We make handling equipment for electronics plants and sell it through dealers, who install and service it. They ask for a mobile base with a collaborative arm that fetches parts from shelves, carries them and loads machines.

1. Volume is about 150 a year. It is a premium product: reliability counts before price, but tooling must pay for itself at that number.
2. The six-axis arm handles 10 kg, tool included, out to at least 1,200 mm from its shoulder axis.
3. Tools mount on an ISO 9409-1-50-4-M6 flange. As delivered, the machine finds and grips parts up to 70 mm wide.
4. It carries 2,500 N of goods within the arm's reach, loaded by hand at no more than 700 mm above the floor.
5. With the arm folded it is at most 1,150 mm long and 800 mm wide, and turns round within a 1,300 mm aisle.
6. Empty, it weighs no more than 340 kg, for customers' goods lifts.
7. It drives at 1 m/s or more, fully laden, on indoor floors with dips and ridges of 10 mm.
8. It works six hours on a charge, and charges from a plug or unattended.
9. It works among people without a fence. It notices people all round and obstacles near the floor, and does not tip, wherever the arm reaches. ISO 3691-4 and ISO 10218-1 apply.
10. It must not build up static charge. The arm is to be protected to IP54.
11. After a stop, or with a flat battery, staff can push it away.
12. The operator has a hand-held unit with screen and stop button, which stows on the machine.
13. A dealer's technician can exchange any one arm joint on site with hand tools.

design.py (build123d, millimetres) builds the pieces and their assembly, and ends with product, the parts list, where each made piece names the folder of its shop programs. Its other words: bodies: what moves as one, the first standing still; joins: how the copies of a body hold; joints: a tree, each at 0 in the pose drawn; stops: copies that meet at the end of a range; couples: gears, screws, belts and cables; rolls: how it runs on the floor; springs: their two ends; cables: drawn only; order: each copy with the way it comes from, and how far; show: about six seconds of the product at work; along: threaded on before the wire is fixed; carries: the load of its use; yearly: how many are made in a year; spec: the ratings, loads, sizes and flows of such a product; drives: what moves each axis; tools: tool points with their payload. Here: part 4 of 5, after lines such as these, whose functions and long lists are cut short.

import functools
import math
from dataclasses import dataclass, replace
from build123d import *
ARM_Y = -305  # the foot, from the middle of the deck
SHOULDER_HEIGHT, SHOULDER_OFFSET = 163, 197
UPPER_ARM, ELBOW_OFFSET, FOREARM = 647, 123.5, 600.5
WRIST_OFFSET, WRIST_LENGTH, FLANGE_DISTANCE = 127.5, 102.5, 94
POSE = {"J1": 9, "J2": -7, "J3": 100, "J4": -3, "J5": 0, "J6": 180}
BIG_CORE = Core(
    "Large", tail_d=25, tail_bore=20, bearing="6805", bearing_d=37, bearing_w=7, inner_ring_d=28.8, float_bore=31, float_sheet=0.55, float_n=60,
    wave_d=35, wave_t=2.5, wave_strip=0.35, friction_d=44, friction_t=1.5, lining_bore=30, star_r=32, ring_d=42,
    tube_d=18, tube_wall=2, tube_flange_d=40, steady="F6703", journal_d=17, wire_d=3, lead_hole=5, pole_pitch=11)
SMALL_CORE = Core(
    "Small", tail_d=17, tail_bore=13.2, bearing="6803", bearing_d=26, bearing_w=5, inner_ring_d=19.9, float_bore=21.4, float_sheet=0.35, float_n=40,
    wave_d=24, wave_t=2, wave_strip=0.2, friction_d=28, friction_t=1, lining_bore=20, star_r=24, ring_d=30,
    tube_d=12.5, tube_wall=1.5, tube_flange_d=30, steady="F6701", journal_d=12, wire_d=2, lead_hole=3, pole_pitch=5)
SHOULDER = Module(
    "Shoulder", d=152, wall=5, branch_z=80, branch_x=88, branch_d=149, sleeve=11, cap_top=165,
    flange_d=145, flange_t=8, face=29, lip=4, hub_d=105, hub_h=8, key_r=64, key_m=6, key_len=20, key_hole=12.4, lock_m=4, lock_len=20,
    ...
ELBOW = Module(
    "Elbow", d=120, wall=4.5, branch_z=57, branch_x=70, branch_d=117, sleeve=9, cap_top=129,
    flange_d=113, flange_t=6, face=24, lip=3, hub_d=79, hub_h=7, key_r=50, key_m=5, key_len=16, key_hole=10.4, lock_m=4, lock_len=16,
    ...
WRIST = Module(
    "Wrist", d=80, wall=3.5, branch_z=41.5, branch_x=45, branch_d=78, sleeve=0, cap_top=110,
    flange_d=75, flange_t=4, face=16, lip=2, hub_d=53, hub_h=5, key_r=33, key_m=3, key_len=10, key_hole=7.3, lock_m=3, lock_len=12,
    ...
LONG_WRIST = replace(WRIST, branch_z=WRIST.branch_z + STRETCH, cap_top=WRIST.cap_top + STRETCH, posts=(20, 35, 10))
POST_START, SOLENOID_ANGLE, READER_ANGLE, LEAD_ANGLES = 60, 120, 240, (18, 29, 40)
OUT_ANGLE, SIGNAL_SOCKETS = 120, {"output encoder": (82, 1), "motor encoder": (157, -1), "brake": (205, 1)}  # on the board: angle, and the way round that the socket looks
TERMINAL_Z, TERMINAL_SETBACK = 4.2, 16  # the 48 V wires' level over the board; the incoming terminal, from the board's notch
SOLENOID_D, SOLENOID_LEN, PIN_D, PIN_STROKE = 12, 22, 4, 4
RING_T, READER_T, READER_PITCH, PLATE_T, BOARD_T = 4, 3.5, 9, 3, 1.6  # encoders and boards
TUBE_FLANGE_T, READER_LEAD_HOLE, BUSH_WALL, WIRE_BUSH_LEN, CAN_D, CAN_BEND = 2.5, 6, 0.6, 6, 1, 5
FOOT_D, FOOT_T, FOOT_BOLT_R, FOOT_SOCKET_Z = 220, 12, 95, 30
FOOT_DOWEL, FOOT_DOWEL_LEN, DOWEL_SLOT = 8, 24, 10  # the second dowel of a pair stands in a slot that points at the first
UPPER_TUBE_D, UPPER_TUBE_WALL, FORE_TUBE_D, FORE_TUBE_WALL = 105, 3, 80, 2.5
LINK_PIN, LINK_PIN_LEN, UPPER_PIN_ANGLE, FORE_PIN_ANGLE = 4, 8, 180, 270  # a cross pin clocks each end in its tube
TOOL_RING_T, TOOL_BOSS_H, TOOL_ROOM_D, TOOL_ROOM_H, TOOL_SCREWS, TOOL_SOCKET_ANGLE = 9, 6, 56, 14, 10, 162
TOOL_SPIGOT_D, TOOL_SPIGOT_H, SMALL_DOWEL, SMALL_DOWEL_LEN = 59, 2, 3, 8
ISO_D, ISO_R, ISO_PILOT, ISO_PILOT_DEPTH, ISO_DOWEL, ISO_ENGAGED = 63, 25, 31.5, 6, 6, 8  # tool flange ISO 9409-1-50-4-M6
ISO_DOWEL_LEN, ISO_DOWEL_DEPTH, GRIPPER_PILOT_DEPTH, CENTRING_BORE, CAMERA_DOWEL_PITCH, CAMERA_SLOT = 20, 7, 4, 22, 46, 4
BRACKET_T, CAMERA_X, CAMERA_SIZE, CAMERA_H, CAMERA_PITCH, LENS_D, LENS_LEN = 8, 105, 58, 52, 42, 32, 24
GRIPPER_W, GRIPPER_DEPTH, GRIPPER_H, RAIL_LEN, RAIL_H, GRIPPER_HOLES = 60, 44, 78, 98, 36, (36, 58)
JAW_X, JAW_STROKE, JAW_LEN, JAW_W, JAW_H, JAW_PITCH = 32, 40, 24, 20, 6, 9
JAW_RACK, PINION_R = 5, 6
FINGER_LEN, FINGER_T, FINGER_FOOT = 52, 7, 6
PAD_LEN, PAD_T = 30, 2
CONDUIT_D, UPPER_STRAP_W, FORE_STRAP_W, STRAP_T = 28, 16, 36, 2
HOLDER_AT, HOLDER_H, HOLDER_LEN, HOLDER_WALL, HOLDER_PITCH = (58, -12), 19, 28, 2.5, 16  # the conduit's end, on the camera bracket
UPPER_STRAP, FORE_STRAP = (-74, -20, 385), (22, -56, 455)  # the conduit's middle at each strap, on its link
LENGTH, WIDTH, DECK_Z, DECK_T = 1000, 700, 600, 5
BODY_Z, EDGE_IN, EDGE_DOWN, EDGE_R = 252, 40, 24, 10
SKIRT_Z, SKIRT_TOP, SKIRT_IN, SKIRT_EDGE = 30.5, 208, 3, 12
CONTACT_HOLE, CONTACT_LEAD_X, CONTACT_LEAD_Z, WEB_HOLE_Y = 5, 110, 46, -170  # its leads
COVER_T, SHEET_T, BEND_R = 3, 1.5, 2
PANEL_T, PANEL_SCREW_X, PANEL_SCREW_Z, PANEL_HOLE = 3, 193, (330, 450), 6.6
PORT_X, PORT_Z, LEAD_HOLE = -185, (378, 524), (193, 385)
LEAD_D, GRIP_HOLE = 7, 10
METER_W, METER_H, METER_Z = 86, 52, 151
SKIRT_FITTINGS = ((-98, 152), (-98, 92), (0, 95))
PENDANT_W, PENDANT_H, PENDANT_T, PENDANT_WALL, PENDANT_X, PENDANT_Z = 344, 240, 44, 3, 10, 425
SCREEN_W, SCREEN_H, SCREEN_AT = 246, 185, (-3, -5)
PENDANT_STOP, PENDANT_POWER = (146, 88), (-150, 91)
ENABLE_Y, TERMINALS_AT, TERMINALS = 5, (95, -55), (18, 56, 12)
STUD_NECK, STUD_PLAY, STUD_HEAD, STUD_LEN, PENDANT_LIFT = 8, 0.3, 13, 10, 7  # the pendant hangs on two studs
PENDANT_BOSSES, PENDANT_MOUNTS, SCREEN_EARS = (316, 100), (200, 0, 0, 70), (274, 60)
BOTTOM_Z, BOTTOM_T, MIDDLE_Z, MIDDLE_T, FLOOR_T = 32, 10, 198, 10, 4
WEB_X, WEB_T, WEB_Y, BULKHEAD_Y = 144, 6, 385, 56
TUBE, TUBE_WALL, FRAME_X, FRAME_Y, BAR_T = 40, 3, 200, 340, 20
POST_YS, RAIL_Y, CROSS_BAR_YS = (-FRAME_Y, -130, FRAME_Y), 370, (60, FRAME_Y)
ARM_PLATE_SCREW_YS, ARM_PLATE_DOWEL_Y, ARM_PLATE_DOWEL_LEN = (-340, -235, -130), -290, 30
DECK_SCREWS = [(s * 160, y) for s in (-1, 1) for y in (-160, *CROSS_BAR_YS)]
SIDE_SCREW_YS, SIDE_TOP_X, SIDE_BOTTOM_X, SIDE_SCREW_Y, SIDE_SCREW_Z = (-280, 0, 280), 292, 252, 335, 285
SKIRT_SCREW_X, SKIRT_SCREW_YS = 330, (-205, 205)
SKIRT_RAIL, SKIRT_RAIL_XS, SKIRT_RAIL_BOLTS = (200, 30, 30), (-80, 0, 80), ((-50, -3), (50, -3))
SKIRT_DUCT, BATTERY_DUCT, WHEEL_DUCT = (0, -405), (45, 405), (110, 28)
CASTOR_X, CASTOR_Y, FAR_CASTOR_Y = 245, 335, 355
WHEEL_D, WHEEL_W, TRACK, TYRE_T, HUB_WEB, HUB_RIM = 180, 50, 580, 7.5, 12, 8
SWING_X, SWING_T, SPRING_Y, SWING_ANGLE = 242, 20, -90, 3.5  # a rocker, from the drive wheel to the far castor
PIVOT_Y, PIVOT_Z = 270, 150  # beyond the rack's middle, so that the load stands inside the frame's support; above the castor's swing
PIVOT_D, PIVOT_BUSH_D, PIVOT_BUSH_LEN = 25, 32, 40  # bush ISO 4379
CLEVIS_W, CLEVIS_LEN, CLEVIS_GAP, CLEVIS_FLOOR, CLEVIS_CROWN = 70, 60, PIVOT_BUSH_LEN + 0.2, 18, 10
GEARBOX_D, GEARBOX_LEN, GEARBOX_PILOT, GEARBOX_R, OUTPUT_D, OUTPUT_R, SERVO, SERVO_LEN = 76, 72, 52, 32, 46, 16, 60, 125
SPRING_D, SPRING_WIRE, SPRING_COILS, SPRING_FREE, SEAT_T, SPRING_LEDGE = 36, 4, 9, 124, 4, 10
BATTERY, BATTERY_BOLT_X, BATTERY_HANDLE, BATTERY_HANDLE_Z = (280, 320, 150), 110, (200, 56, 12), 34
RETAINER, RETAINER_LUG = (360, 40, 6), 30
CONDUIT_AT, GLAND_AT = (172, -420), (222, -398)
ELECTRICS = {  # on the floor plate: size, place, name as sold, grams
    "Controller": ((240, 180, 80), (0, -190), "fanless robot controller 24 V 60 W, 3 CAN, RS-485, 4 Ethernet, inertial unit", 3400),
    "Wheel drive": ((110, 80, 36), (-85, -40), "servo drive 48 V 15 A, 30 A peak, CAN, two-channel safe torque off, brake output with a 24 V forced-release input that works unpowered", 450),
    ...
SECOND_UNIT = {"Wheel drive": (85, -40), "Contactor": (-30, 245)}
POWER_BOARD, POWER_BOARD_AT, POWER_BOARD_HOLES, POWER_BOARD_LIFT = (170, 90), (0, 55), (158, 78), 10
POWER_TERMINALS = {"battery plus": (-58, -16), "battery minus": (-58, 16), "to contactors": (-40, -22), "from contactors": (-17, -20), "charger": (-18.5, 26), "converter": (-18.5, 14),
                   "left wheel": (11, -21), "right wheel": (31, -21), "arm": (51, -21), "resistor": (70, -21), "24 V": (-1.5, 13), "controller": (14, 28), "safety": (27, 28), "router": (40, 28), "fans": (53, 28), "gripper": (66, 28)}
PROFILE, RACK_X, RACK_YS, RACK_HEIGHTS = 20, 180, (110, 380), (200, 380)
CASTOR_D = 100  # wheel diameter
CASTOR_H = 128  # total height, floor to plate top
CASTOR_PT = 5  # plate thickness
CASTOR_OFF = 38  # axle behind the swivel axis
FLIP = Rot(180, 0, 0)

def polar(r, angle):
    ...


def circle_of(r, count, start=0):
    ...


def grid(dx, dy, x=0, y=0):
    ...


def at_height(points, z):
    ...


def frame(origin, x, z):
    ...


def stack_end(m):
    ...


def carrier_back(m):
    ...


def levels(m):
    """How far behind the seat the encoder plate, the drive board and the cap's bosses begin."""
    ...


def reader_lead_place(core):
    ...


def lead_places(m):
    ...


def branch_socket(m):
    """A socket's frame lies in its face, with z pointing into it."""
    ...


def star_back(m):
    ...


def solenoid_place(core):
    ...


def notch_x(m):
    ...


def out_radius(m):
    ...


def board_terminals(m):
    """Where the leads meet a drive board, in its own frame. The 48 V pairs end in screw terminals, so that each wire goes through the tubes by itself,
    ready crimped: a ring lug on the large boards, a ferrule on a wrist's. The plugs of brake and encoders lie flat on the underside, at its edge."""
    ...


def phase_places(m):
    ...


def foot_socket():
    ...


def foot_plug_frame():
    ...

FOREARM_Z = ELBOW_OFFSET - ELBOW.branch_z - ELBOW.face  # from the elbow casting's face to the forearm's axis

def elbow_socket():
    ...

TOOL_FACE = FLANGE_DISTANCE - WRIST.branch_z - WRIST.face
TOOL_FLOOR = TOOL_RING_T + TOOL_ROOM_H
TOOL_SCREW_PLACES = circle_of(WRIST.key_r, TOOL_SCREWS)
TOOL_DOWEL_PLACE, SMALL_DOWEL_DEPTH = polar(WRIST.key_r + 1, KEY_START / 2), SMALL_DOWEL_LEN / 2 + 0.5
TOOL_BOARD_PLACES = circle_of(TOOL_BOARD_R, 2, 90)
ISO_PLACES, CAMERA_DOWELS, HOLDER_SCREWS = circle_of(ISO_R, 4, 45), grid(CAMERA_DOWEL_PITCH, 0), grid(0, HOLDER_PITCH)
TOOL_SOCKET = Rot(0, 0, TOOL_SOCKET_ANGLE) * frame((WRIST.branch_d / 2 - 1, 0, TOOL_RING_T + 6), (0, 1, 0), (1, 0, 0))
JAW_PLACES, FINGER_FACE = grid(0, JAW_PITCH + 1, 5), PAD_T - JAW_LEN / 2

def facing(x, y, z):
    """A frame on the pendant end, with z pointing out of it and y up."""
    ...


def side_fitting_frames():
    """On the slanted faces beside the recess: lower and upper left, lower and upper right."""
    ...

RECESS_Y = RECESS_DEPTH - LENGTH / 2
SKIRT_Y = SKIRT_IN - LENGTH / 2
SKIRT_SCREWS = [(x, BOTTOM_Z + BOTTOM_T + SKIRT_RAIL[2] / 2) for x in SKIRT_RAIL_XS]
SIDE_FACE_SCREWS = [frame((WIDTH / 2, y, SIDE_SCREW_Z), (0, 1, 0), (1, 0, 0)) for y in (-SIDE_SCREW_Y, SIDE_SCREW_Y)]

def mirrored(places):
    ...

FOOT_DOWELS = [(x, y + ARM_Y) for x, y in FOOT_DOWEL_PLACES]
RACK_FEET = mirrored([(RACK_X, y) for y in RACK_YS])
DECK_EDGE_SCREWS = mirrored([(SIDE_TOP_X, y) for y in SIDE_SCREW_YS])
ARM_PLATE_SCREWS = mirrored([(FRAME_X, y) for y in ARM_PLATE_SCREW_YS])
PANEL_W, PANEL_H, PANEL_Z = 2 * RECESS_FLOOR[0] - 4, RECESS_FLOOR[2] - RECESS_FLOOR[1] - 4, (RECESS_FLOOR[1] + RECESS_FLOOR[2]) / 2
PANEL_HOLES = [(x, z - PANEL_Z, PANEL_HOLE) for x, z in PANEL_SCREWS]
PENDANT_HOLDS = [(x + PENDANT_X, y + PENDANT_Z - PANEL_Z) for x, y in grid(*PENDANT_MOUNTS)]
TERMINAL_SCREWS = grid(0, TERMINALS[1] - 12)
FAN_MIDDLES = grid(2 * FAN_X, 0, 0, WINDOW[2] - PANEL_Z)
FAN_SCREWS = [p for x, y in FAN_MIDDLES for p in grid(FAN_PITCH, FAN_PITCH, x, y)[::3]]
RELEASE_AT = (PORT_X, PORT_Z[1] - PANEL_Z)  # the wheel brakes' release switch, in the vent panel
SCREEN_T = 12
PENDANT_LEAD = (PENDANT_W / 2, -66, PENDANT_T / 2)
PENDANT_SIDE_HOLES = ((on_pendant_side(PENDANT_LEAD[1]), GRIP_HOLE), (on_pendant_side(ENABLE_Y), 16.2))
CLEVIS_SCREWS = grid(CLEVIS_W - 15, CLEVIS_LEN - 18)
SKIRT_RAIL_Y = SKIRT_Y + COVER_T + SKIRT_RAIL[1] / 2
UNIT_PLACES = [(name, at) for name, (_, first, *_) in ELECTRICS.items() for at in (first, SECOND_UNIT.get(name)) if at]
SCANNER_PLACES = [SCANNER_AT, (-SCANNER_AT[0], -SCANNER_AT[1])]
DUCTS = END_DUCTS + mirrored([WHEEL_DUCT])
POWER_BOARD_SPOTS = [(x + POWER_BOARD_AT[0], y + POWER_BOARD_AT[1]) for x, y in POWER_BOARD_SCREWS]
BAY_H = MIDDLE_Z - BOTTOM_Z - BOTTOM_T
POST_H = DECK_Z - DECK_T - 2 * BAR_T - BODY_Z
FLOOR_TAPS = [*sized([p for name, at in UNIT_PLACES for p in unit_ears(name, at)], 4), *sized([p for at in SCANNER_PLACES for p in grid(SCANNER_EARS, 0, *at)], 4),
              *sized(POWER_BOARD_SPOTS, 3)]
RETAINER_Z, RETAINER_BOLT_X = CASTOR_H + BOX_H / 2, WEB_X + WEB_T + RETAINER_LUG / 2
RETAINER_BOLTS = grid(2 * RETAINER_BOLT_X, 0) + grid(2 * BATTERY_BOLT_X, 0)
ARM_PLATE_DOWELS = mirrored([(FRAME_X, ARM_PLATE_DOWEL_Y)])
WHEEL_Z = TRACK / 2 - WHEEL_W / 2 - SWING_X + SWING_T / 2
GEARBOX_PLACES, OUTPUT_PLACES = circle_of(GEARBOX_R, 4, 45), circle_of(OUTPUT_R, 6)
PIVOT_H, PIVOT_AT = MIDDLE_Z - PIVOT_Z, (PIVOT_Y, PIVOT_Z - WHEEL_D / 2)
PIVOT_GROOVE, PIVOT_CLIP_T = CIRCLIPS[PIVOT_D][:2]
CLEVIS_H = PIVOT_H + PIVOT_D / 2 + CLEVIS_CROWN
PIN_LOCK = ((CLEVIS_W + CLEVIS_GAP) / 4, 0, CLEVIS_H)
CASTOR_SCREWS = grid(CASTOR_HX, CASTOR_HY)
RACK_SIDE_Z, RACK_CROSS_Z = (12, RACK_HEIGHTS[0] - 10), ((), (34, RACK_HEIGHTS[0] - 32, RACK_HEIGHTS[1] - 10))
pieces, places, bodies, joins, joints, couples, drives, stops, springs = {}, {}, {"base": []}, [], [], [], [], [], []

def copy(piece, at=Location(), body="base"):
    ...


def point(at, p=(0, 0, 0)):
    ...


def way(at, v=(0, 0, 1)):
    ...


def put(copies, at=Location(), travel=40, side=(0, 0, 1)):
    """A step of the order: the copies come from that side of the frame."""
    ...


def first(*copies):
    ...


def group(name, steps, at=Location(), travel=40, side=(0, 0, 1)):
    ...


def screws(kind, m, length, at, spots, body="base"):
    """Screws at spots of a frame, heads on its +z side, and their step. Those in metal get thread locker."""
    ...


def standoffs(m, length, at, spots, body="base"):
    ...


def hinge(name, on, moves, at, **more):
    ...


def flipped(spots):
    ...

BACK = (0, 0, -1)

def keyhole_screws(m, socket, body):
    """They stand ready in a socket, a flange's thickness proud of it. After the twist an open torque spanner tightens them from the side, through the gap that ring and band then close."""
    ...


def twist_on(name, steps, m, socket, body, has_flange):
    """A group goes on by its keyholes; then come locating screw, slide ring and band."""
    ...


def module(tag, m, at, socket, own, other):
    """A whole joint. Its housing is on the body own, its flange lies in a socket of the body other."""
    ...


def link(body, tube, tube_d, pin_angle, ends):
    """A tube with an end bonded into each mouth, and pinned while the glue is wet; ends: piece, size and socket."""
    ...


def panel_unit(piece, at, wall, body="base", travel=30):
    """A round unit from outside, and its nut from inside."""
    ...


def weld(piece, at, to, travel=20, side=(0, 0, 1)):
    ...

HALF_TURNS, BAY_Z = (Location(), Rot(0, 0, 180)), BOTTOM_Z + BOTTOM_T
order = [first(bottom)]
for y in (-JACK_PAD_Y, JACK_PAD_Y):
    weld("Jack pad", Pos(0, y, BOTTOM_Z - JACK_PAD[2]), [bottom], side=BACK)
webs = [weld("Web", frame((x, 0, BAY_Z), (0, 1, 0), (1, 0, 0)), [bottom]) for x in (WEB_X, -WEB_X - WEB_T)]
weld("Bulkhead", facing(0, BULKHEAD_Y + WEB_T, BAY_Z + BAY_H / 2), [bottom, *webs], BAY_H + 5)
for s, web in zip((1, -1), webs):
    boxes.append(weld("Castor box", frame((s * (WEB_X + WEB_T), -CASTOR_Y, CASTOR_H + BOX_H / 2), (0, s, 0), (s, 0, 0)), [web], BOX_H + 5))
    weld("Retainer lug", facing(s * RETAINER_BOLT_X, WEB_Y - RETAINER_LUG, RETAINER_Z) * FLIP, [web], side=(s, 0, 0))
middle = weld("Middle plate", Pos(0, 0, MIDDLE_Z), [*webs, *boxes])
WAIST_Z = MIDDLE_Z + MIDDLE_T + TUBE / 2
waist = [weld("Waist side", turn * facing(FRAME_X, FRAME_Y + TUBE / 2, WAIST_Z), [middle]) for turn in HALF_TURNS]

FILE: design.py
waist += [weld("Waist end", turn * frame((TUBE / 2 - FRAME_X, FRAME_Y, WAIST_Z), (0, 1, 0), (1, 0, 0)), [middle, *waist], TUBE + 5) for turn in HALF_TURNS]
floor = weld("Floor plate", Pos(0, 0, BODY_Z - FLOOR_T), waist)
RAIL_Z = BODY_Z + POST_H
rails = []
for x in (-FRAME_X, FRAME_X):
    posts = [weld("Post", Pos(x, y, BODY_Z) * HALF_TURNS[y > 0], [floor]) for y in POST_YS]
    rails.append(weld("Top rail", Pos(x, 0, RAIL_Z), posts))
    for s, post in ((-1, posts[0]), (1, posts[-1])):
        for z in PANEL_SCREW_Z:
            weld("Cover bracket", frame((math.copysign(PANEL_SCREW_X, x), s * (FRAME_Y + TUBE / 2), z), (1, 0, 0), (0, s, 0)), [post], side=(0, s, 0))
        out = math.copysign(1, x)
        weld("Side bracket", frame((x + out * TUBE / 2, s * SIDE_SCREW_Y, SIDE_SCREW_Z), (0, 1, 0), (out, 0, 0)), [post], side=(out, 0, 0))
for y in CROSS_BAR_YS:
    weld("Cross bar", Pos(0, y, RAIL_Z + BAR_T), rails)

# Wheel units. Each swing arm is a rocker that shares its load between drive wheel and far castor, and a spring adds 380 N at the wheel: the drive wheels carry
# 42 % of the empty robot and 33 % of the laden one, and follow the floor 16 mm up or down. The pivots lie beyond the laden robot's centre of mass,
# so the castors at the arm's end stay down to 3.0 m/s2, more than the drives give
wheels = []
swing_frames = {}

for side, s in (("left", -1), ("right", 1)):
    swing, wheel = f"{side} swing arm", f"{side} wheel"
    axle = swing_frames[side] = frame((s * (SWING_X - SWING_T / 2), 0, WHEEL_D / 2), (0, s, 0), (s, 0, 0))
    flat = frame((s * SWING_X - SWING_T / 2, 0, WHEEL_D / 2), (0, 1, 0), (1, 0, 0))
    arm, bush = copy("Swing arm", flat, swing), copy("Pivot bush", flat * Pos(*PIVOT_AT, (SWING_T - PIVOT_BUSH_LEN) / 2), swing)
    motor, output = copy("Wheel motor", axle, swing), copy("Wheel motor output", axle, wheel)
    hub, tyre = copy("Wheel hub", axle * Pos(0, 0, WHEEL_Z), wheel), copy("Tyre", axle * Pos(0, 0, WHEEL_Z), wheel)
    foot = Pos(s * SWING_X, PIVOT_Y, MIDDLE_Z) * HALF_TURNS[s < 0] * FLIP
    pin_at = foot * frame((CLEVIS_W / 2, 0, PIVOT_H), (0, 1, 0), (1, 0, 0))
    clevis, pin, clip = copy("Clevis", foot), copy("Pivot pin", pin_at), copy("Pivot circlip", pin_at * Pos(0, 0, -CLEVIS_W - PIVOT_CLIP_T - 0.25))
    ledge, roof = Pos(s * SWING_X, SPRING_Y, WHEEL_D / 2 + SPRING_LEDGE), Pos(s * SWING_X, SPRING_Y, MIDDLE_Z) * FLIP
    lower, upper, spring = copy("Spring seat", ledge, swing), copy("Spring seat", roof), copy("Wheel spring", ledge * Pos(0, 0, SEAT_T))
    pad = copy("Castor pad", Pos(s * CASTOR_X, FAR_CASTOR_Y, CASTOR_H), swing)
    joins += [[pad, arm, "weld"], [bush, arm, "press"], [tyre, hub, "overmould"], [clip, pin, "snap"], [lower, arm, "glue"], [upper, middle, "glue"]]
    order += [put(upper, roof, 10), *group(swing, [
        first(arm), put(pad, travel=20, side=BACK), put(bush, axle, PIVOT_BUSH_LEN + 5), put([motor, output], axle, 45, BACK), screws("Cap", 5, 30, axle, at_height(GEARBOX_PLACES, SWING_T), swing),
        *group(wheel, [first(hub), put(tyre, axle, WHEEL_W + 5)], axle, 20),  # the tyre is injection moulded onto the hub
        screws("Cap", 6, 20, axle, at_height(OUTPUT_PLACES, WHEEL_Z + 3 + HUB_WEB), wheel),
        put(lower, ledge, 10), put(clevis, foot, 60, BACK), put(pin, pin_at, CLEVIS_W + 10), put(clip, pin_at, 8, BACK),
        screws("Set", 5, CLEVIS_CROWN, foot * Pos(0, 0, -0.02), [PIN_LOCK])], axle, 330),
        screws("Cap", 8, 80, foot, at_height(CLEVIS_SCREWS, CLEVIS_H)),
        {"put": [spring], "path": [[0, -SPRING_D, 0], [s * 120, 0, 0]]}]  # squeezed, it goes in beside the wheel, and then along the rocker onto its seats
    hinge(swing, "base", swing, flat * Pos(*PIVOT_AT), range=[-SWING_ANGLE, SWING_ANGLE])
    stops += [{"joint": swing, "at": end, "between": [arm, middle]} for end in (-SWING_ANGLE, SWING_ANGLE)]
    springs.append({"copy": spring, "from": [swing, point(ledge, (0, 0, SEAT_T))], "to": ["base", point(roof, (0, 0, SEAT_T))]})
    hinge(wheel, swing, wheel, flat)
    drives.append({"joint": wheel, "by": [motor, output], "rated": 24, "peak": 70, "speed": 830, "brake": True})
    wheels.append([wheel, tyre])

# Castors: two under the frame at the arm's end, two under the rockers
for k, (x, y) in enumerate(mirrored([(CASTOR_X, -CASTOR_Y), (CASTOR_X, FAR_CASTOR_Y)]), 1):
    at, body = Pos(x, y, CASTOR_H), "base" if y < 0 else f"{'left' if x < 0 else 'right'} swing arm"
    trail = at * Rot(0, 0, 90)
    unit = [copy("Castor plate", at, body), copy("Castor fork", trail, f"castor fork {k}"), copy("Castor wheel", trail, f"castor wheel {k}")]
    order += [put(unit, at, 120, BACK), screws("Hexagon", 8, 16, at * Pos(0, 0, -CASTOR_PT) * FLIP, CASTOR_SCREWS, body)]
    hinge(f"castor swivel {k}", body, f"castor fork {k}", at)
    hinge(f"castor wheel {k}", f"castor fork {k}", f"castor wheel {k}", trail * Location((-CASTOR_OFF, 0, CASTOR_D / 2 - CASTOR_H), (90, 0, 0)))
    wheels.append([f"castor wheel {k}", unit[2]])

# Battery and electrics
ON_FLOOR = Pos(0, 0, BODY_Z)
RETAINER_AT = HALF_TURNS[1] * facing(0, -WEB_Y, RETAINER_Z)  # the battery is drawn out of the far end by its handle, once skirt, skirt rail and this bar are off
ducts = [copy("Cable bush", ON_FLOOR * Pos(*p)) for p in DUCTS]
joins += [[duct, floor, "glue"] for duct in ducts]
order += [put(ducts, travel=60), put(copy("Battery", HALF_TURNS[1] * Pos(0, BATTERY[1] / 2 - WEB_Y, BAY_Z)), RETAINER_AT, 450), put(copy("Battery retainer", RETAINER_AT), RETAINER_AT, 130),
          screws("Cap", 8, 16, RETAINER_AT, at_height(RETAINER_BOLTS, RETAINER[2]))]
order += [put([copy(name, ON_FLOOR * Pos(*at)) for name, at in UNIT_PLACES], travel=100), put([copy("Scanner", ON_FLOOR * Pos(*at)) for at in SCANNER_PLACES], travel=60),
          screws("Button", 4, 6, ON_FLOOR * Pos(0, 0, 2), [(x, y) for x, y, m in FLOOR_TAPS if m == 4])]
POWER_BOARD_Z = BODY_Z + POWER_BOARD_LIFT
order += [standoffs(3, POWER_BOARD_LIFT, ON_FLOOR, POWER_BOARD_SPOTS), put(copy("Power board", Pos(*POWER_BOARD_AT, POWER_BOARD_Z))),
          screws("Cap", 3, 8, Pos(0, 0, POWER_BOARD_Z + BOARD_T), POWER_BOARD_SPOTS)]

# Skirts, side panels and end covers; the far end has the same shells as the near one
ENDS = ((("Main switch", "Red button", "Silver button"), ("Sonar", "Sonar", "Start button", "Lamp")),
        (("Charge socket", "Red button", "Buzzer"), ("Sonar", "Stop switch", "Sonar", "Lamp")))
PANEL = facing(0, RECESS_Y, PANEL_Z)
PENDANT = PANEL * Pos(PENDANT_X, PENDANT_Z - PANEL_Z, 2 * PANEL_T)
CASE_GRIP, PANEL_GRIP = PENDANT * PENDANT_SIDE_HOLES[0][0], PANEL * Pos(LEAD_HOLE[0], LEAD_HOLE[1] - PANEL_Z, PANEL_T)
for k, (turn, (low, high)) in enumerate(zip(HALF_TURNS, ENDS), 1):
    outward, window, panel_at = turn * facing(0, 0, 0), turn * facing(0, SKIRT_Y, METER_Z), turn * PANEL
    skirt, rail_at = copy("End skirt", turn), turn * Pos(0, SKIRT_RAIL_Y, BAY_Z)
    unit = copy("Battery meter" if k == 1 else "Charging plate", window)
    flank, end_edge, side_edge = copy("Side skirt", turn), copy("End contact edge", turn * Pos(0, 0, SKIRT_Z)), copy("Side contact edge", turn * Pos(WIDTH / 2 - SKIRT_IN, 0, SKIRT_Z))
    joins += [[unit, skirt, "snap"], [end_edge, skirt, "glue"], [side_edge, flank, "glue"]]
    order += [put(copy("Skirt rail", rail_at), outward, 50), screws("Cap", 6, 40, rail_at, at_height(SKIRT_RAIL_BOLTS, SKIRT_RAIL[2])),
              *group(f"skirt {k}", [first(skirt), put(unit, window, 30), put(end_edge, outward, 170),
                                    *[step for piece, (x, z) in zip(low, SKIRT_FITTINGS) for step in panel_unit(piece, turn * facing(x, SKIRT_Y, z), COVER_T)]], outward, 170),
              screws("Button", 5, 12, turn * facing(0, SKIRT_Y, 0), SKIRT_SCREWS),
              *group(f"side skirt {k}", [first(flank), put(side_edge, turn, 10, (1, 0, 0))], turn, 40, (1, 0, 0)),
              screws("Button", 5, 10, turn * Pos(0, 0, SKIRT_Z) * FLIP, [(SKIRT_SCREW_X, y) for y in SKIRT_SCREW_YS])]
    side = copy("Side panel", turn)
    nuts = [copy("Clinch nut", turn * Pos(SIDE_TOP_X, y, DECK_Z - DECK_T - SHEET_T) * FLIP) for y in SIDE_SCREW_YS]
    joins += [[nut, side, "press"] for nut in nuts]
    order += [*group(f"side {k}", [first(side), put(nuts, turn, 5, BACK)], turn, 110, (1, 0, 0)),
              *[screws("Button", 5, 10, turn * at, [(0, 0)]) for at in SIDE_FACE_SCREWS]]  # all its screws come out from outside, and it opens the electrics' bay
    cover = [first(copy("End cover", turn)), *[step for piece, at in zip(high, side_fitting_frames()) for step in panel_unit(piece, turn * at, COVER_T)]]
    if k == 1:
        case, glass = copy("Pendant case", PENDANT), PENDANT * Pos(*SCREEN_AT, PENDANT_T - PENDANT_WALL)
        inserts = [copy("Insert", PENDANT * Pos(*p) * FLIP) for p in grid(*PENDANT_BOSSES)]
        back, block = copy("Pendant back", PENDANT * FLIP), copy("Terminal block", PENDANT * Pos(*TERMINALS_AT))
        sheet, grips = copy("Pendant panel", PANEL), [copy("Cord grip", CASE_GRIP), copy("Lead grommet", PANEL_GRIP)]
        studs = [copy("Pendant stud", PANEL * Pos(*p, PANEL_T)) for p in PENDANT_HOLDS]
        joins += [[insert, case, "press"] for insert in inserts]  # melted in with a hot tip
        joins += [*[[back, stud, "rests"] for stud in studs], [grips[0], case, "snap"], [grips[1], sheet, "snap"]]
        pendant = [first(case), put(inserts, PENDANT, 12, BACK), put(grips[0], CASE_GRIP, 10), *panel_unit("Enabling switch", PENDANT * PENDANT_SIDE_HOLES[1][0], PENDANT_WALL),
                   put(copy("Touch screen", glass), PENDANT, 50, BACK), screws("Tapping", 3.5, 9.5, glass * Pos(0, 0, -SCREEN_T) * FLIP, grid(*SCREEN_EARS)),
                   *panel_unit("Stop switch", PENDANT * Pos(*PENDANT_STOP, PENDANT_T), PENDANT_WALL), *panel_unit("Power button", PENDANT * Pos(*PENDANT_POWER, PENDANT_T), PENDANT_WALL),
                   *group("pendant back", [first(back), put(block, PENDANT, 5), screws("Countersunk", 3, 8, PENDANT * Pos(*TERMINALS_AT, -PANEL_T) * FLIP, TERMINAL_SCREWS)], PENDANT, 20, BACK),
                   screws("Countersunk", 4, 10, PENDANT * FLIP * Pos(0, 0, PANEL_T), grid(*PENDANT_BOSSES))]
        panel = [first(sheet), put(grips[1], PANEL, 10), *[step for z in PORT_Z for step in panel_unit("Service port", PANEL * Pos(PORT_X, z - PANEL_Z, PANEL_T), PANEL_T)],
                 put(studs, PANEL, 10), screws("Button", 5, 12, PANEL * FLIP, flipped(PENDANT_HOLDS))]
    else:
        panel = [first(copy("Vent panel", panel_at)), put([copy("Fan", panel_at * Pos(*p)) for p in FAN_MIDDLES], panel_at, 10, BACK), screws("Button", 4, 12, panel_at, at_height(FAN_SCREWS, PANEL_T)),
                 *panel_unit("Release switch", panel_at * Pos(*RELEASE_AT, PANEL_T), PANEL_T)]
    order += [*group(f"cover {k}", cover, outward, 170), *group(f"panel {k}", panel, outward, 90), screws("Button", 5, 12, panel_at, [(x, y, PANEL_T) for x, y, _ in PANEL_HOLES])]
order += [{"group": "pendant", "steps": pendant}, {"put": ["@pendant"], "path": [[0, 0, PENDANT_LIFT], [0, -90, 0]]}]  # it lifts off its studs, and draws its lead off the reel

# Arm plate, and the deck with its rack
ON_DECK, UNDER_DECK = Pos(0, 0, DECK_Z), Pos(0, 0, DECK_Z - DECK_T)
arm_plate, foot_dowels = copy("Arm plate", Pos(0, 0, RAIL_Z + BAR_T)), [copy("Foot dowel", UNDER_DECK * Pos(*p, -FOOT_DOWEL_LEN / 2)) for p in FOOT_DOWELS]
plate_dowels = [copy("Arm plate dowel", Pos(*p, RAIL_Z + BAR_T - ARM_PLATE_DOWEL_LEN / 2)) for p in ARM_PLATE_DOWELS]
joins += [*[[pin, arm_plate, "press"] for pin in foot_dowels], *[[pin, rail, "press"] for pin, rail in zip(plate_dowels, rails)]]
order += [put(plate_dowels, travel=20), put(arm_plate), screws("Countersunk", 8, 35, UNDER_DECK, ARM_PLATE_SCREWS), put(foot_dowels, travel=15)]
rack = [first(copy("Deck", UNDER_DECK)), put([copy(f"Rack {name} post", ON_DECK * Pos(x, y)) for name, y in zip(("front", "rear"), RACK_YS) for x in (-RACK_X, RACK_X)]),
        screws("Countersunk", 5, 12, UNDER_DECK * FLIP, flipped(RACK_FEET)),
        put([copy("Rack side rail", ON_DECK * facing(s * RACK_X, RACK_YS[1] - PROFILE / 2, z)) for s in (1,) for z in RACK_SIDE_Z], side=(1, 0, 0)),
        put([copy("Rack side rail", ON_DECK * facing(s * RACK_X, RACK_YS[1] - PROFILE / 2, z)) for s in (-1,) for z in RACK_SIDE_Z], side=(-1, 0, 0)),
        put([copy("Rack cross rail", ON_DECK * frame((PROFILE / 2 - RACK_X, RACK_YS[1], z), (0, 1, 0), (1, 0, 0))) for z in RACK_CROSS_Z[1]], side=(0, 1, 0))]
for s, y in zip((-1, 1), RACK_YS):
    rack += [screws("Button", 5, 30, ON_DECK * frame((0, y + s * PROFILE / 2, 0), (-s, 0, 0), (0, s, 0)), [(x, z) for x in (-RACK_X, RACK_X) for z in RACK_SIDE_Z]),
             screws("Button", 5, 30, ON_DECK * frame((s * (RACK_X + PROFILE / 2), RACK_YS[1], 0), (0, s, 0), (s, 0, 0)), [(0, z) for z in RACK_CROSS_Z[1]])]
rack += [put([copy("Conduit elbow", ON_DECK * Pos(*CONDUIT_AT)), copy("Cable gland", ON_DECK * Pos(*GLAND_AT))], travel=15)]
order += [*group("deck", rack), screws("Countersunk", 5, 12, ON_DECK, DECK_SCREWS + DECK_EDGE_SCREWS)]

TURNED_BY = {"J1": -POSE["J1"], "J2": -POSE["J2"], "J3": -POSE["J3"], "J4": POSE["J4"], "J5": POSE["J5"], "J6": 0}  # about each module's own axis
FOOT = Pos(0, ARM_Y, DECK_Z)
TURRET = FOOT * Rot(0, 0, POSE["J1"])
UPPER = TURRET * Pos(0, SHOULDER_OFFSET, SHOULDER_HEIGHT) * Rot(0, POSE["J2"], 0)
FORE = UPPER * Pos(0, -ELBOW_OFFSET, UPPER_ARM) * Rot(0, POSE["J3"], 0)
WRIST_1 = FORE * Pos(0, WRIST_OFFSET, FOREARM) * Rot(0, POSE["J4"], 0)
WRIST_2 = WRIST_1 * Pos(0, 0, WRIST_LENGTH) * Rot(0, 0, POSE["J5"])
J1 = TURRET * frame((0, 0, SHOULDER_HEIGHT - SHOULDER.branch_z), (0, 1, 0), (0, 0, -1))
J2 = UPPER * frame((0, -SHOULDER.branch_z, 0), (0, 0, 1), (0, -1, 0))
J3 = UPPER * frame((0, -ELBOW.branch_z, UPPER_ARM), (0, 0, -1), (0, -1, 0))
J4 = FORE * frame((0, LONG_WRIST.branch_z, FOREARM), (0, 0, -1), (0, 1, 0))
J5 = WRIST_1 * frame((0, 0, WRIST.branch_z), (0, -1, 0), (0, 0, 1))
J6 = WRIST_2 * frame((WRIST.branch_z, 0, 0), (0, 0, -1), (1, 0, 0))
CASTING = FORE * frame((0, FOREARM_Z, 0), (0, 0, 1), (0, -1, 0))
TOOL = J6 * Pos(0, 0, WRIST.face) * Rot(0, 0, POSE["J6"])
MODULES = {  # size, housing's frame, the socket that takes its flange, body of the housing, body of the flange
    "J1": (SHOULDER, J1, FOOT * foot_socket(), "turret", "base"),
    "J2": (SHOULDER, J2, J1 * branch_socket(SHOULDER), "upper arm", "turret"),
    "J3": (ELBOW, J3, CASTING, "upper arm", "forearm"),
    "J4": (LONG_WRIST, J4, J5 * branch_socket(WRIST), "forearm", "wrist 1"),
    "J5": (WRIST, J5, J6 * branch_socket(WRIST), "wrist 1", "wrist 2"),
    "J6": (WRIST, J6, TOOL, "wrist 2", "tool"),
}
built = {tag: module(tag, *row) for tag, row in MODULES.items()}
ROOT, HEAD_SOCKET = J2 * branch_socket(SHOULDER), J3 * branch_socket(ELBOW)
FORE_ROOT, FORE_HEAD = CASTING * elbow_socket(), J4 * branch_socket(LONG_WRIST)
PLUG, FACE = FOOT * foot_plug_frame(), TOOL * Pos(0, 0, TOOL_FACE)
tool_ring, tool_flange = copy("Tool ring", TOOL, "tool"), copy("Tool flange", TOOL, "tool")
tool_dowel = copy("Small dowel", TOOL * Pos(*TOOL_DOWEL_PLACE, TOOL_RING_T - SMALL_DOWEL_LEN / 2), "tool")
joins.append([tool_dowel, tool_flange, "press"])
tool_end = [first(tool_flange), put(tool_dowel, TOOL, 10, BACK), put(copy("Tool board", TOOL * Pos(0, 0, TOOL_FLOOR) * FLIP, "tool"), TOOL, 20, BACK),
            screws("Cap", 2.5, 6, TOOL * Pos(0, 0, TOOL_FLOOR - BOARD_T) * FLIP, TOOL_BOARD_PLACES, "tool"),
            put(copy("Tool socket", TOOL * TOOL_SOCKET, "tool"), TOOL * TOOL_SOCKET, 12), put(copy("Tool socket cap", TOOL * TOOL_SOCKET, "tool"), TOOL * TOOL_SOCKET, 10),
            put(tool_ring, TOOL, 10, BACK), screws("Countersunk", 3, 16, TOOL * FLIP, flipped(TOOL_SCREW_PLACES), "tool"), keyhole_screws(WRIST, TOOL, "tool")]
order += [
    *group("foot", [first(copy("Foot", FOOT)), put(copy("Arm socket", PLUG), PLUG, 20), keyhole_screws(SHOULDER, MODULES["J1"][2], "base")]),
    screws("Cap", 10, 35, FOOT, at_height(circle_of(FOOT_BOLT_R, 4, 45), FOOT_T)), put(copy("Arm plug", PLUG), PLUG, 15),
    *twist_on("J1", built["J1"], SHOULDER, MODULES["J1"][2], "base", True),
    *twist_on("J2", built["J2"], SHOULDER, MODULES["J2"][2], "turret", True),
    *twist_on("upper arm", link("upper arm", "Upper arm tube", UPPER_TUBE_D, UPPER_PIN_ANGLE, [("Upper arm root", SHOULDER, ROOT), ("Upper arm head", ELBOW, HEAD_SOCKET)]), SHOULDER, ROOT, "upper arm", True),
    *twist_on("J3", built["J3"], ELBOW, HEAD_SOCKET, "upper arm", False),
    *twist_on("elbow", [first(copy("Elbow casting", CASTING, "forearm")), keyhole_screws(ELBOW, CASTING, "forearm"), keyhole_screws(WRIST, FORE_ROOT, "forearm")], ELBOW, CASTING, "forearm", False),
    *twist_on("forearm", link("forearm", "Forearm tube", FORE_TUBE_D, FORE_PIN_ANGLE, [("Forearm end", WRIST, FORE_ROOT), ("Forearm end", WRIST, FORE_HEAD)]), WRIST, FORE_ROOT, "forearm", True),
    *twist_on("J4", built["J4"], WRIST, FORE_HEAD, "forearm", False),
    *twist_on("J5", built["J5"], WRIST, MODULES["J4"][2], "wrist 1", False),
    *twist_on("J6", built["J6"], WRIST, MODULES["J5"][2], "wrist 2", False),
    *twist_on("tool end", tool_end, WRIST, TOOL, "tool", False)]

# Camera and gripper
CAMERA, WRIST_PLATE = FACE * Pos(CAMERA_X, 0), FACE * Pos(0, 0, BRACKET_T)
dowel, gripper, hand = copy("Dowel", FACE * Pos(ISO_R, 0, 0.5 - ISO_DOWEL_DEPTH), "tool"), copy("Gripper", WRIST_PLATE, "tool"), []
bracket, camera_dowels = copy("Camera bracket", FACE, "tool"), [copy("Small dowel", CAMERA * Pos(*p, -SMALL_DOWEL_LEN / 2), "tool") for p in CAMERA_DOWELS]
HOLDER = FACE * Pos(*HOLDER_AT) * FLIP
joins += [[dowel, tool_flange, "press"], *[[pin, bracket, "press"] for pin in camera_dowels]]
RAIL, JAW_FEED, JAW_GAP = WRIST_PLATE * Pos(0, 0, GRIPPER_H + RAIL_H), math.radians(PINION_R), JAW_X - JAW_LEN / 2
jaws, pinion = [], copy("Gripper pinion", RAIL, "pinion")
hinge("grip", "tool", "pinion", RAIL, range=[round((JAW_GAP - JAW_STROKE) / JAW_FEED) + 1, round(JAW_GAP / JAW_FEED) - 1])
drives.append({"joint": "grip", "by": [gripper, pinion], "rated": 1.7, "peak": 1.7, "speed": 480, "brake": True})  # no brake, but a self-locking worm
for k, turn in enumerate(HALF_TURNS, 1):
    at = RAIL * turn * Pos(JAW_X, 0)
    jaws.append(copy("Gripper jaw", at, f"jaw {k}"))
    pad_at = at * frame((FINGER_FACE, 0, JAW_H + FINGER_LEN - PAD_LEN / 2), (0, 0, 1), (-1, 0, 0))
    finger, pad = copy("Finger", at * Pos(0, 0, JAW_H), f"jaw {k}"), copy("Finger pad", pad_at, f"jaw {k}")
    joins.append([pad, finger, "glue"])
    hand += [*group(f"finger {k}", [first(finger), put(pad, pad_at, 10)], at, 10), screws("Cap", 4, 12, at, at_height(JAW_PLACES, JAW_H + FINGER_FOOT), f"jaw {k}")]
    joints.append({"name": f"jaw {k}", "type": "slide", "on": "tool", "moves": f"jaw {k}", "at": point(at), "axis": way(at, (-1, 0, 0)), "range": [JAW_GAP - JAW_STROKE, JAW_GAP]})
    couples.append({"follows": f"jaw {k}", "drive": "grip", "ratio": JAW_FEED, "between": [jaws[-1], pinion], "unit": True})
order += [put(dowel, FACE, 10), put(copy("Centring ring", FACE * Pos(0, 0, -ISO_PILOT_DEPTH), "tool"), FACE, 10),
          *group("camera", [first(bracket), put(camera_dowels, FACE, 10, BACK), put(copy("Camera", CAMERA, "tool"), FACE, 20, BACK),
                            put(copy("Conduit holder", HOLDER, "tool"), HOLDER, 20), screws("Button", 4, 8, HOLDER, at_height(HOLDER_SCREWS, 2), "tool"),
                            screws("Cap", 4, 12, CAMERA, at_height(grid(CAMERA_PITCH, CAMERA_PITCH), BRACKET_T), "tool")], FACE, 20),
          screws("Countersunk", 6, 16, WRIST_PLATE, ISO_PLACES, "tool"),
          *group("gripper", [first(gripper, pinion, *jaws), *hand], FACE, 20), screws("Cap", 4, 12, WRIST_PLATE, at_height(grid(*GRIPPER_HOLES), 6), "tool")]
for piece, tube, link_frame, at, body in (("Upper arm strap", "Upper arm tube-1", UPPER, UPPER_STRAP, "upper arm"), ("Forearm strap", "Forearm tube-1", FORE, FORE_STRAP, "forearm")):
    order.append({"put": [copy(piece, link_frame * Pos(0, 0, at[2]), body)], "in_place": "wound"})
    joins.append([f"{piece}-1", tube, "tie"])  # closed by hook and loop


def via(body, at, *stations):
    """Stations (point, direction) of a cable, given in a frame."""
    return [[body, point(at, p), way(at, v)] for p, v in stations]


def backward(stations):
    return [[body, p, [-c for c in v]] for body, p, v in reversed(stations)]


def cable(d, finish, stations):
    cables.append({"d": d, "finish": finish, "through": stations})


def over_board(m):
    """The level at which wires reach the drive board's terminals, and the radius that they are bent to."""
    return -levels(m)[1] - BOARD_T - TERMINAL_Z, 3.2 * m.core.wire_d


def over_can_socket(m, name, y):
    """Where a CAN wire goes down into its socket, and the level that it crosses the board at."""
    (socket_x, socket_y), top = board_terminals(m)[name], -levels(m)[1] - BOARD_T
    return (socket_x, y - socket_y - 2.5, top - 2), top - 2 - CAN_BEND


def tube_run(tag, y, pole):
    """From a pole of the drive board's outgoing terminal, or without one from its CAN socket, forward through guide and output tube."""
    m, at, socket, own, other = MODULES[tag]
    (z, r), turned_at, (end, level) = over_board(m), at * Rot(0, 0, 180 - OUT_ANGLE), over_can_socket(m, "CAN out", y)
    inward = (-math.copysign(1, end[0]), 0, 0)
    start = (via(own, at, (end, BACK), ((end[0] + inward[0] * CAN_BEND, end[1], level), inward)) + via(own, turned_at, ((0, y, end[2]), (0, 0, 1))) if not pole else
             via(own, turned_at, ((-out_radius(m), pole * m.core.pole_pitch / 2, z), (1, 0, 0)), ((-r, y, z), (1, 0, 0)), ((0, y, z + r), (0, 0, 1))))
    return start + via(other, socket, ((0, y, 0), (0, 0, 1)))


def branch_run(tag, y, pole):
    """From the branch, past motor and carrier, to the drive board's incoming terminal or CAN socket."""
    m, at, _, own, _ = MODULES[tag]
    (z, r), d, (in_x, in_y), (end, level) = over_board(m), m.core.wire_d, board_terminals(m)["in"], over_can_socket(m, "CAN in", y)
    wide = max(m.body_d / 2 + m.wall, m.post_r + 0.5 + m.post_m) + d / 2 + 0.5
    narrow = min(wide, m.d / 2 - m.wall - d / 2 - 2)
    past, turn = [((wide, y, -carrier_back(m) - 0.5), BACK)] if carrier_back(m) > m.branch_z + r else [], math.sqrt(narrow ** 2 - (in_y if pole else end[1]) ** 2)
    last = ((((turn, *end[1:]), BACK), ((turn - CAN_BEND, end[1], level), (-1, 0, 0)), (end, (0, 0, 1))) if not pole else
            (((turn, y - in_y, z + r), BACK), ((turn - r, y - in_y, z), (-1, 0, 0)), ((in_x, pole * m.core.pole_pitch / 2 - in_y, z), (-1, 0, 0))))
    return via(own, at, ((wide + r, y, -m.branch_z), (-1, 0, 0)), ((wide, y, -m.branch_z - r), BACK), *past, ((narrow, y, 1 - m.branch_z - m.hub_d / 2), BACK), *last)


def into_socket(m, name):
    """The last station of a lead that plugs in under the drive board."""
    (x, y), (angle, sense) = board_terminals(m)[name], SIGNAL_SOCKETS[name]
    dx, dy = polar(1, angle + 90 * sense)
    return (x + 3 * dx, -y - 3 * dy, 2 - levels(m)[1]), (-dx, dy, 0)


cables = []
for k, colour in enumerate(("red", "black", "blue", "white")):  # 48 V pair and CAN pair, from board to board
    big, small, pole = (-2.7, 0.4, 2.5, 3.6)[k], (-2.1, 0, 1.6, 2.7)[k], (-1, 1, 0, 0)[k]
    thick, thin, finish = BIG_CORE.wire_d if pole else CAN_D, SMALL_CORE.wire_d if pole else CAN_D, f"{colour} plastic"
    cable(thick, finish, tube_run("J1", big, pole) + via("base", FOOT, ((0, -big, FOOT_SOCKET_Z + 12), BACK), ((12, -big, FOOT_SOCKET_Z), (1, 0, 0))) + via("base", PLUG, ((-big / 2, 0, -14), (0, 0, 1))))
    cable(thick, finish, tube_run("J2", big, pole) + branch_run("J1", big, pole))
    cable(thick, finish, backward(branch_run("J2", big, pole)) + branch_run("J3", big, pole))
    cable(thin, finish, tube_run("J3", small, pole) + via("forearm", CASTING, ((0, small, FOREARM_Z - 25), (0, 0, 1)), ((25, small, FOREARM_Z), (1, 0, 0))) + branch_run("J4", small, pole))
    cable(thin, finish, tube_run("J4", small, pole) + branch_run("J5", small, pole))
    cable(thin, finish, tube_run("J5", small, pole) + branch_run("J6", small, pole))
    cable(thin, finish, tube_run("J6", small, pole) + via("tool", TOOL, ((0, small, TOOL_FLOOR - BOARD_T - 11), (0, 0, 1)), ((7, small, TOOL_FLOOR - BOARD_T - 4), (1, 0, 0))))

for m, at, _, own, _ in MODULES.values():  # motor, brake and both encoders, to the joint's own board
    (plate_z, board_z, _), core, r = levels(m), m.core, 3.2 * m.phase_d
    edge, top = notch_x(m) + m.phase_d, -board_z - BOARD_T
    for (x, y), (pad_x, pad_y), colour in zip(lead_places(m), phase_places(m), ("yellow", "green", "brown")):
        cable(m.phase_d, f"{colour} plastic", via(own, at, ((x, y, -stack_end(m) - m.winding), BACK), ((x, y, -carrier_back(m) - 0.5), BACK), ((edge, y, -plate_z), BACK), ((edge, y, top), BACK),
                                                  ((edge - r, y, top - r), (-1, 0, 0)), ((pad_x + r, -pad_y, top - r), (-1, 0, 0)), ((pad_x, -pad_y, top), (0, 0, 1))))
    tail, socket_end = Vector(*solenoid_place(core), 0.5 - star_back(m) - SOLENOID_LEN), into_socket(m, "brake")
    toward = (Vector(*socket_end[0][:2], tail.Z) - tail).normalized()
    cable(1.2, "grey plastic", via(own, at, (tuple(tail + SOLENOID_D / 2 * toward), tuple(toward)), socket_end))
    cable(1.4, "grey plastic", via(own, at, ((*polar(core.ring_d / 2 + 6, READER_ANGLE), -plate_z - PLATE_T - READER_T), BACK), into_socket(m, "output encoder")))
    cable(1.4, "grey plastic", via(own, at, ((*polar(core.ring_d / 2 + 7, READER_ANGLE), 2 - plate_z), (*polar(1, READER_ANGLE), 0)),
                                   ((*reader_lead_place(core), -3 - plate_z), BACK), into_socket(m, "motor encoder")))
cable(2, "grey plastic", via("tool", TOOL * TOOL_SOCKET, ((0, 0, -9), BACK), ((0, TOOL_ROOM_H - 6 - BOARD_T, -17), (0, 1, -0.3))))

CONDUIT_END = HOLDER_AT[1] + HOLDER_LEN / 2 + 4
# The conduit carries the camera's and the gripper's cables from the deck to the tool; it is corrugated and slides in the straps' loops, but is drawn smooth
cable(CONDUIT_D, "black rubber", [
    *via("base", ON_DECK, ((CONDUIT_AT[0] - 20, CONDUIT_AT[1], 19), (-1, 0, 0)), ((110, CONDUIT_AT[1], 19), (-1, 0, 0)), ((-10, -428, 19), (-1, 0.15, 0)), ((-125, -345, 55), (-0.45, 0.7, 0.55)),
         ((-150, -255, 200), (0, 0.35, 1))),
    *via("upper arm", UPPER, ((*UPPER_STRAP[:2], UPPER_STRAP[2] - 40), (0, 0, 1)), ((*UPPER_STRAP[:2], UPPER_STRAP[2] + 25), (0, 0, 1)), ((-66, -110, 540), (0.12, -0.85, 0.6))),
    *via("forearm", FORE, ((52, -78, 40), (-0.25, -0.1, 1)), ((28, -64, 210), (-0.04, 0.06, 1)), ((*FORE_STRAP[:2], FORE_STRAP[2] - 40), (0, 0, 1)), ((*FORE_STRAP[:2], FORE_STRAP[2] + 14), (0, 0, 1)),
         ((-60, -14, 600), (-0.2, 0.55, 0.8))),
    # It loops down behind the wrist and ends across the bracket, 18 mm clear of the J5 housing however J6 turns
    *via("tool", FACE, ((40, -45, -200), (0.35, -0.95, 0)), ((HOLDER_AT[0], -128, -110), (0, 0, 1)), ((HOLDER_AT[0], HOLDER_AT[1] - 26, -HOLDER_H), (0, 1, 0)), ((HOLDER_AT[0], CONDUIT_END, -HOLDER_H), (0, 1, 0)))])
cable(5, "black rubber", via("tool", FACE, ((HOLDER_AT[0] + 3, CONDUIT_END - 8, -HOLDER_H), (0, 1, 0)), ((HOLDER_AT[0] + 3, 32, -HOLDER_H), (0, 1, 0)), ((HOLDER_AT[0] + 21, 50, -23), (1, 0, -0.15)),
                             ((HOLDER_AT[0] + 39, CAMERA_SIZE / 2, -26), (0, -1, 0))))
cable(5, "black rubber", via("tool", FACE, ((HOLDER_AT[0] - 3, CONDUIT_END - 8, -HOLDER_H), (0, 1, 0)), ((HOLDER_AT[0] - 3, 26, -HOLDER_H), (0, 1, 0)), ((52, 46, 4), (-0.2, 0, 1)),
                             ((44, 30, 38), (-0.3, -0.8, 0.4)), ((GRIPPER_W / 2, 8, 45), (-1, -0.5, 0))))
SCREEN_BACK, (block_x, block_y) = PENDANT_T - PENDANT_WALL - SCREEN_T, TERMINALS_AT
for s in (-1, 1):  # the power button goes to the screen; each channel of stop button and enabling switch is a pair of its own, to the terminal block
    x, y = PENDANT_POWER
    cable(1.6, "grey plastic", via("base", PENDANT, ((x + 6, y + 2 * s, PENDANT_T - 28), (1, 0, 0)), ((x + 40, y - 10 + 2 * s, SCREEN_BACK), (0, 0, 1))))
    x, y = PENDANT_STOP
    cable(2.5, "yellow plastic", via("base", PENDANT, ((x + 2 * s, y - 6, PENDANT_T - 26), (0, -1, 0)), ((125 + 2 * s, 30, 12), (-0.4, -1, 0)), ((block_x + 2 * s, block_y + TERMINALS[1] / 2, 6), (0, -1, 0))))
    cable(2.5, "yellow plastic", via("base", PENDANT, ((PENDANT_W / 2 - 24, ENABLE_Y + 2 * s, PENDANT_T / 2), (-1, 0, 0)), ((block_x + TERMINALS[0] / 2, block_y + 16 + 3 * s, 6), (-1, -0.3, 0))))
cable(5, "grey plastic", via("base", PENDANT, ((block_x - TERMINALS[0] / 2, block_y, 6), (-1, 0, 0)), ((block_x - 40, block_y, SCREEN_BACK), (0, 0, 1))))
reel_x, reel_y = ELECTRICS["Lead reel"][1]
cable(LEAD_D, "black rubber", via("base", PENDANT, ((block_x + TERMINALS[0] / 2, PENDANT_LEAD[1], 6), (1, 0, 0)), ((155, *PENDANT_LEAD[1:]), (1, 0, 0)), ((PENDANT_W / 2 + 3, *PENDANT_LEAD[1:]), (1, 0, 0)),
                                  ((196, -92, 45), (0.25, -0.6, 0.8)), ((222, -85, 92), (0.5, 0.8, 0.3)), ((205, -42, 70), (-0.65, 0.1, -0.8)))
      + via("base", PANEL, ((LEAD_HOLE[0], LEAD_HOLE[1] - PANEL_Z, 14), BACK), ((LEAD_HOLE[0], LEAD_HOLE[1] - PANEL_Z, -12), BACK))
      + via("base", Location(), ((150, -390, 360), (-0.7, 0.6, -0.5)), ((reel_x + 15, reel_y - ELECTRICS["Lead reel"][0][1] / 2, 330), (0, 1, 0))))


def top_of(name, dx=0, dy=0, second=False):
    """A terminal of the power board, or on a unit's top."""
    if name in POWER_TERMINALS:
        x, y = POWER_TERMINALS[name]
        return POWER_BOARD_AT[0] + x + dx, POWER_BOARD_AT[1] + y + dy, POWER_BOARD_Z + BOARD_T + 1
    (x, y), h = SECOND_UNIT[name] if second else ELECTRICS[name][1], ELECTRICS[name][0][2]
    return x + dx, y + dy, BODY_Z + h


def down_to(end, start, level):
    """From over start, across at that level, and down to a terminal."""
    run = (end[0] - start[0], end[1] - start[1], 0)
    reach = min(math.hypot(*run) / 2, 30)
    ease = [c * reach / math.hypot(*run) for c in run]
    across = [((start[0] + ease[0], start[1] + ease[1], level), run), ((end[0] - ease[0], end[1] - ease[1], level), run)]
    return via("base", Location(), ((*start[:2], level - reach), (0, 0, 1)), *across[:1 + (reach == 30)], ((*end[:2], level - reach), BACK), (end, BACK))


def jumper(d, colour, start, end):
    cable(d, f"{colour} plastic", via("base", Location(), (start, (0, 0, 1))) + down_to(end, start, 375 + 5 * (len(cables) % 16)))


def riser(d, colour, stations, hole, end, onward=()):
    """From the lower bay, up through a bush of the floor plate, to a terminal, or past that place and onward."""
    up = via("base", Location(), ((*hole, MIDDLE_Z - 6), (0, 0, 1)), ((*hole, BODY_Z + 10), (0, 0, 1)))
    cable(d, f"{colour} plastic", [*stations, *up, *down_to(end, hole, 375 + 5 * (len(cables) % 16)), *onward])


def from_battery(x):
    return via("base", Location(), ((x, WEB_Y, BAY_Z + 60), (0, 1, 0)), ((x, WEB_Y + 25, BAY_Z + 85), (0, 0, 1)))


def inward(d, colour, at, depth, end):
    """From the back of a unit in a cover, to a terminal."""
    x, y, z = point(at, (0, 0, -depth))
    lane = (math.copysign(min(abs(x), 140), x), math.copysign(FRAME_Y - 20, y), max(z, 400))
    run = (end[0] - lane[0], end[1] - lane[1], 0)
    sideways = via("base", Location(), ((math.copysign(FRAME_X, x), math.copysign(FRAME_Y + 52, y), z), (-x, 0, 0))) if abs(x) > FRAME_X + TUBE else []
    cable(d, f"{colour} plastic", via("base", at, ((0, 0, -depth), BACK)) + sideways + via("base", Location(), (lane, (run[0] / 4, -y, 0)), (end, BACK)))


for s, colour, end in ((1, "red", top_of("Fuse", -15)), (-1, "black", top_of("battery minus"))):
    riser(7, colour, from_battery(s * BATTERY_DUCT[0]), (s * BATTERY_DUCT[0], BATTERY_DUCT[1]), end)
METER_WAY, DATA_WAY = mirrored([(BATTERY_DUCT[0] - 8, BATTERY_DUCT[1])])
riser(3.5, "blue", from_battery(DATA_WAY[0]), DATA_WAY, top_of("Controller", 25, 70))  # the battery's CAN: state of charge, current and cell temperature
riser(3.5, "grey", via("base", facing(0, SKIRT_Y, METER_Z), ((0, 0, -22), BACK)), (SKIRT_DUCT[0] + 6, SKIRT_DUCT[1] + 6), (*METER_WAY, BODY_Z + 10),
      via("base", Location(), ((*METER_WAY, MIDDLE_Z - 6), BACK)) + backward(from_battery(METER_WAY[0])))  # the meter, to the battery's display port
ROUND_UNIT, LOW_BUTTON, MIDDLE_UNIT = SKIRT_FITTINGS
SKIRT_LEADS = (  # of each end: place, depth of the unit, the lead's size and colour, its terminal
    ((ROUND_UNIT, 45, 6, "red", top_of("battery plus")), (LOW_BUTTON, 32, 3.5, "grey", top_of("Safety controller", -35, -30)), (MIDDLE_UNIT, 32, 3.5, "grey", top_of("Controller", -20, -70)),
     ((ROUND_UNIT[0], ROUND_UNIT[1] - 6), 45, 6, "red", top_of("Fuse", 15))),
    (((ROUND_UNIT[0], ROUND_UNIT[1] + 3), 32, 4.5, "red", top_of("charger", 0, -1)), (LOW_BUTTON, 32, 3.5, "grey", top_of("Safety controller", 35, 30)), (MIDDLE_UNIT, 32, 3.5, "grey", top_of("Controller", -20, 70)),
     ((10, METER_Z), 22, 4.5, "red", top_of("charger", 0, 1)), ((-10, METER_Z), 22, 4.5, "black", top_of("charger", 7, 1)), ((ROUND_UNIT[0], ROUND_UNIT[1] - 3), 32, 4.5, "black", top_of("charger", 7, -1))))
for turn, leads, s in zip(HALF_TURNS, SKIRT_LEADS, (-1, 1)):
    for k, ((x, z), depth, d, colour, end) in enumerate(leads):
        hole = point(turn * Pos(*SKIRT_DUCT), (*polar(8, 180 - 360 * k / len(leads)), 0))[:2]
        riser(d, colour, via("base", turn * facing(x, SKIRT_Y, z), ((0, 0, -depth), BACK)), hole, end)
    riser(3, "yellow", via("base", turn * facing(CONTACT_LEAD_X, SKIRT_Y, CONTACT_LEAD_Z), ((0, 0, 0), BACK), ((0, 0, -15), BACK), ((0, 22, -37), (0, 1, 0)), ((0, 50, -37), (0, 1, 0))),
          point(turn * Pos(*SKIRT_DUCT))[:2], top_of("Safety controller", -20, 35 * s))  # the end's contact edge
for (side, axle), s in zip(swing_frames.items(), (-1, 1)):
    riser(7, "orange", via(f"{side} swing arm", axle, ((0, SERVO / 2, -GEARBOX_LEN - 70), (0, 1, 0))), (s * WHEEL_DUCT[0], WHEEL_DUCT[1]), top_of("Wheel drive", s * 35, -30, s > 0))
    for dx, d, colour, source in ((-30, 4, "red", top_of(f"{side} wheel")), (-15, 4, "black", top_of(f"{side} wheel", 7)), (10, 3, "blue", top_of("Controller", s * 60, 70))):
        jumper(d, colour, source, top_of("Wheel drive", s * dx, -30, s > 0))
    jumper(3, "yellow", top_of("Safety controller", 10 * s, -24), top_of("Wheel drive", s * 35, 30, s > 0))  # both channels of its safe torque off
    edge, web_z = WIDTH / 2 - SKIRT_IN, BAY_Z + BAY_H / 2
    riser(3, "yellow", via("base", Pos(0, WEB_HOLE_Y), ((s * edge, 0, CONTACT_LEAD_Z), (-s, 0, 0)), ((s * SWING_X, 0, CONTACT_LEAD_Z), (-s, 0, 0)), ((s * (WEB_X + WEB_T), 0, web_z), (-s, 0, 0)),
                           ((s * WHEEL_DUCT[0], 60, MIDDLE_Z - 30), (0, 1, 0)), ((s * WHEEL_DUCT[0], -WEB_HOLE_Y - 5, MIDDLE_Z - 30), (0, 1, 0))),
          (s * WHEEL_DUCT[0], WHEEL_DUCT[1] - 8), top_of("Safety controller", 30 * s, -24))  # the side's contact edge
jumper(6, "red", top_of("to contactors"), top_of("Contactor", -12))
jumper(6, "red", top_of("Contactor", 12), top_of("Contactor", -12, 0, True))
jumper(6, "red", top_of("Contactor", 12, 0, True), top_of("from contactors"))
for second in (False, True):
    jumper(3, "yellow", top_of("Safety controller", -30 + 20 * second, 30), top_of("Contactor", 0, -15, second))  # its coil
    jumper(3, "yellow", top_of("Contactor", 0, 15, second), top_of("Safety controller", -30 + 20 * second, 24))  # its mirror contact
jumper(2.5, "red", top_of("Contactor", 12), top_of("Precharge resistor", -18))  # resistor and relay bridge the second contactor
jumper(2.5, "red", top_of("Precharge resistor", 18), top_of("Precharge relay", -18))
jumper(2.5, "red", top_of("Precharge relay", -8), top_of("Contactor", 12, 0, True))
jumper(3, "yellow", top_of("Safety controller", -48, 24), top_of("Precharge relay", 16))  # its coil and its feedback contact
jumper(3, "grey", top_of("router"), top_of("Release battery", 40, 16))  # it is kept charged from the router's outlet
RELEASE = HALF_TURNS[1] * PANEL * Pos(*RELEASE_AT, PANEL_T)
for dy, colour, end in ((-4, "grey", top_of("Release battery", -40, 16)), (0, "grey", top_of("Wheel drive", 0, 30, True)), (4, "yellow", top_of("Safety controller", 20, 30))):
    inward(3, colour, RELEASE * Pos(0, dy), 32, end)
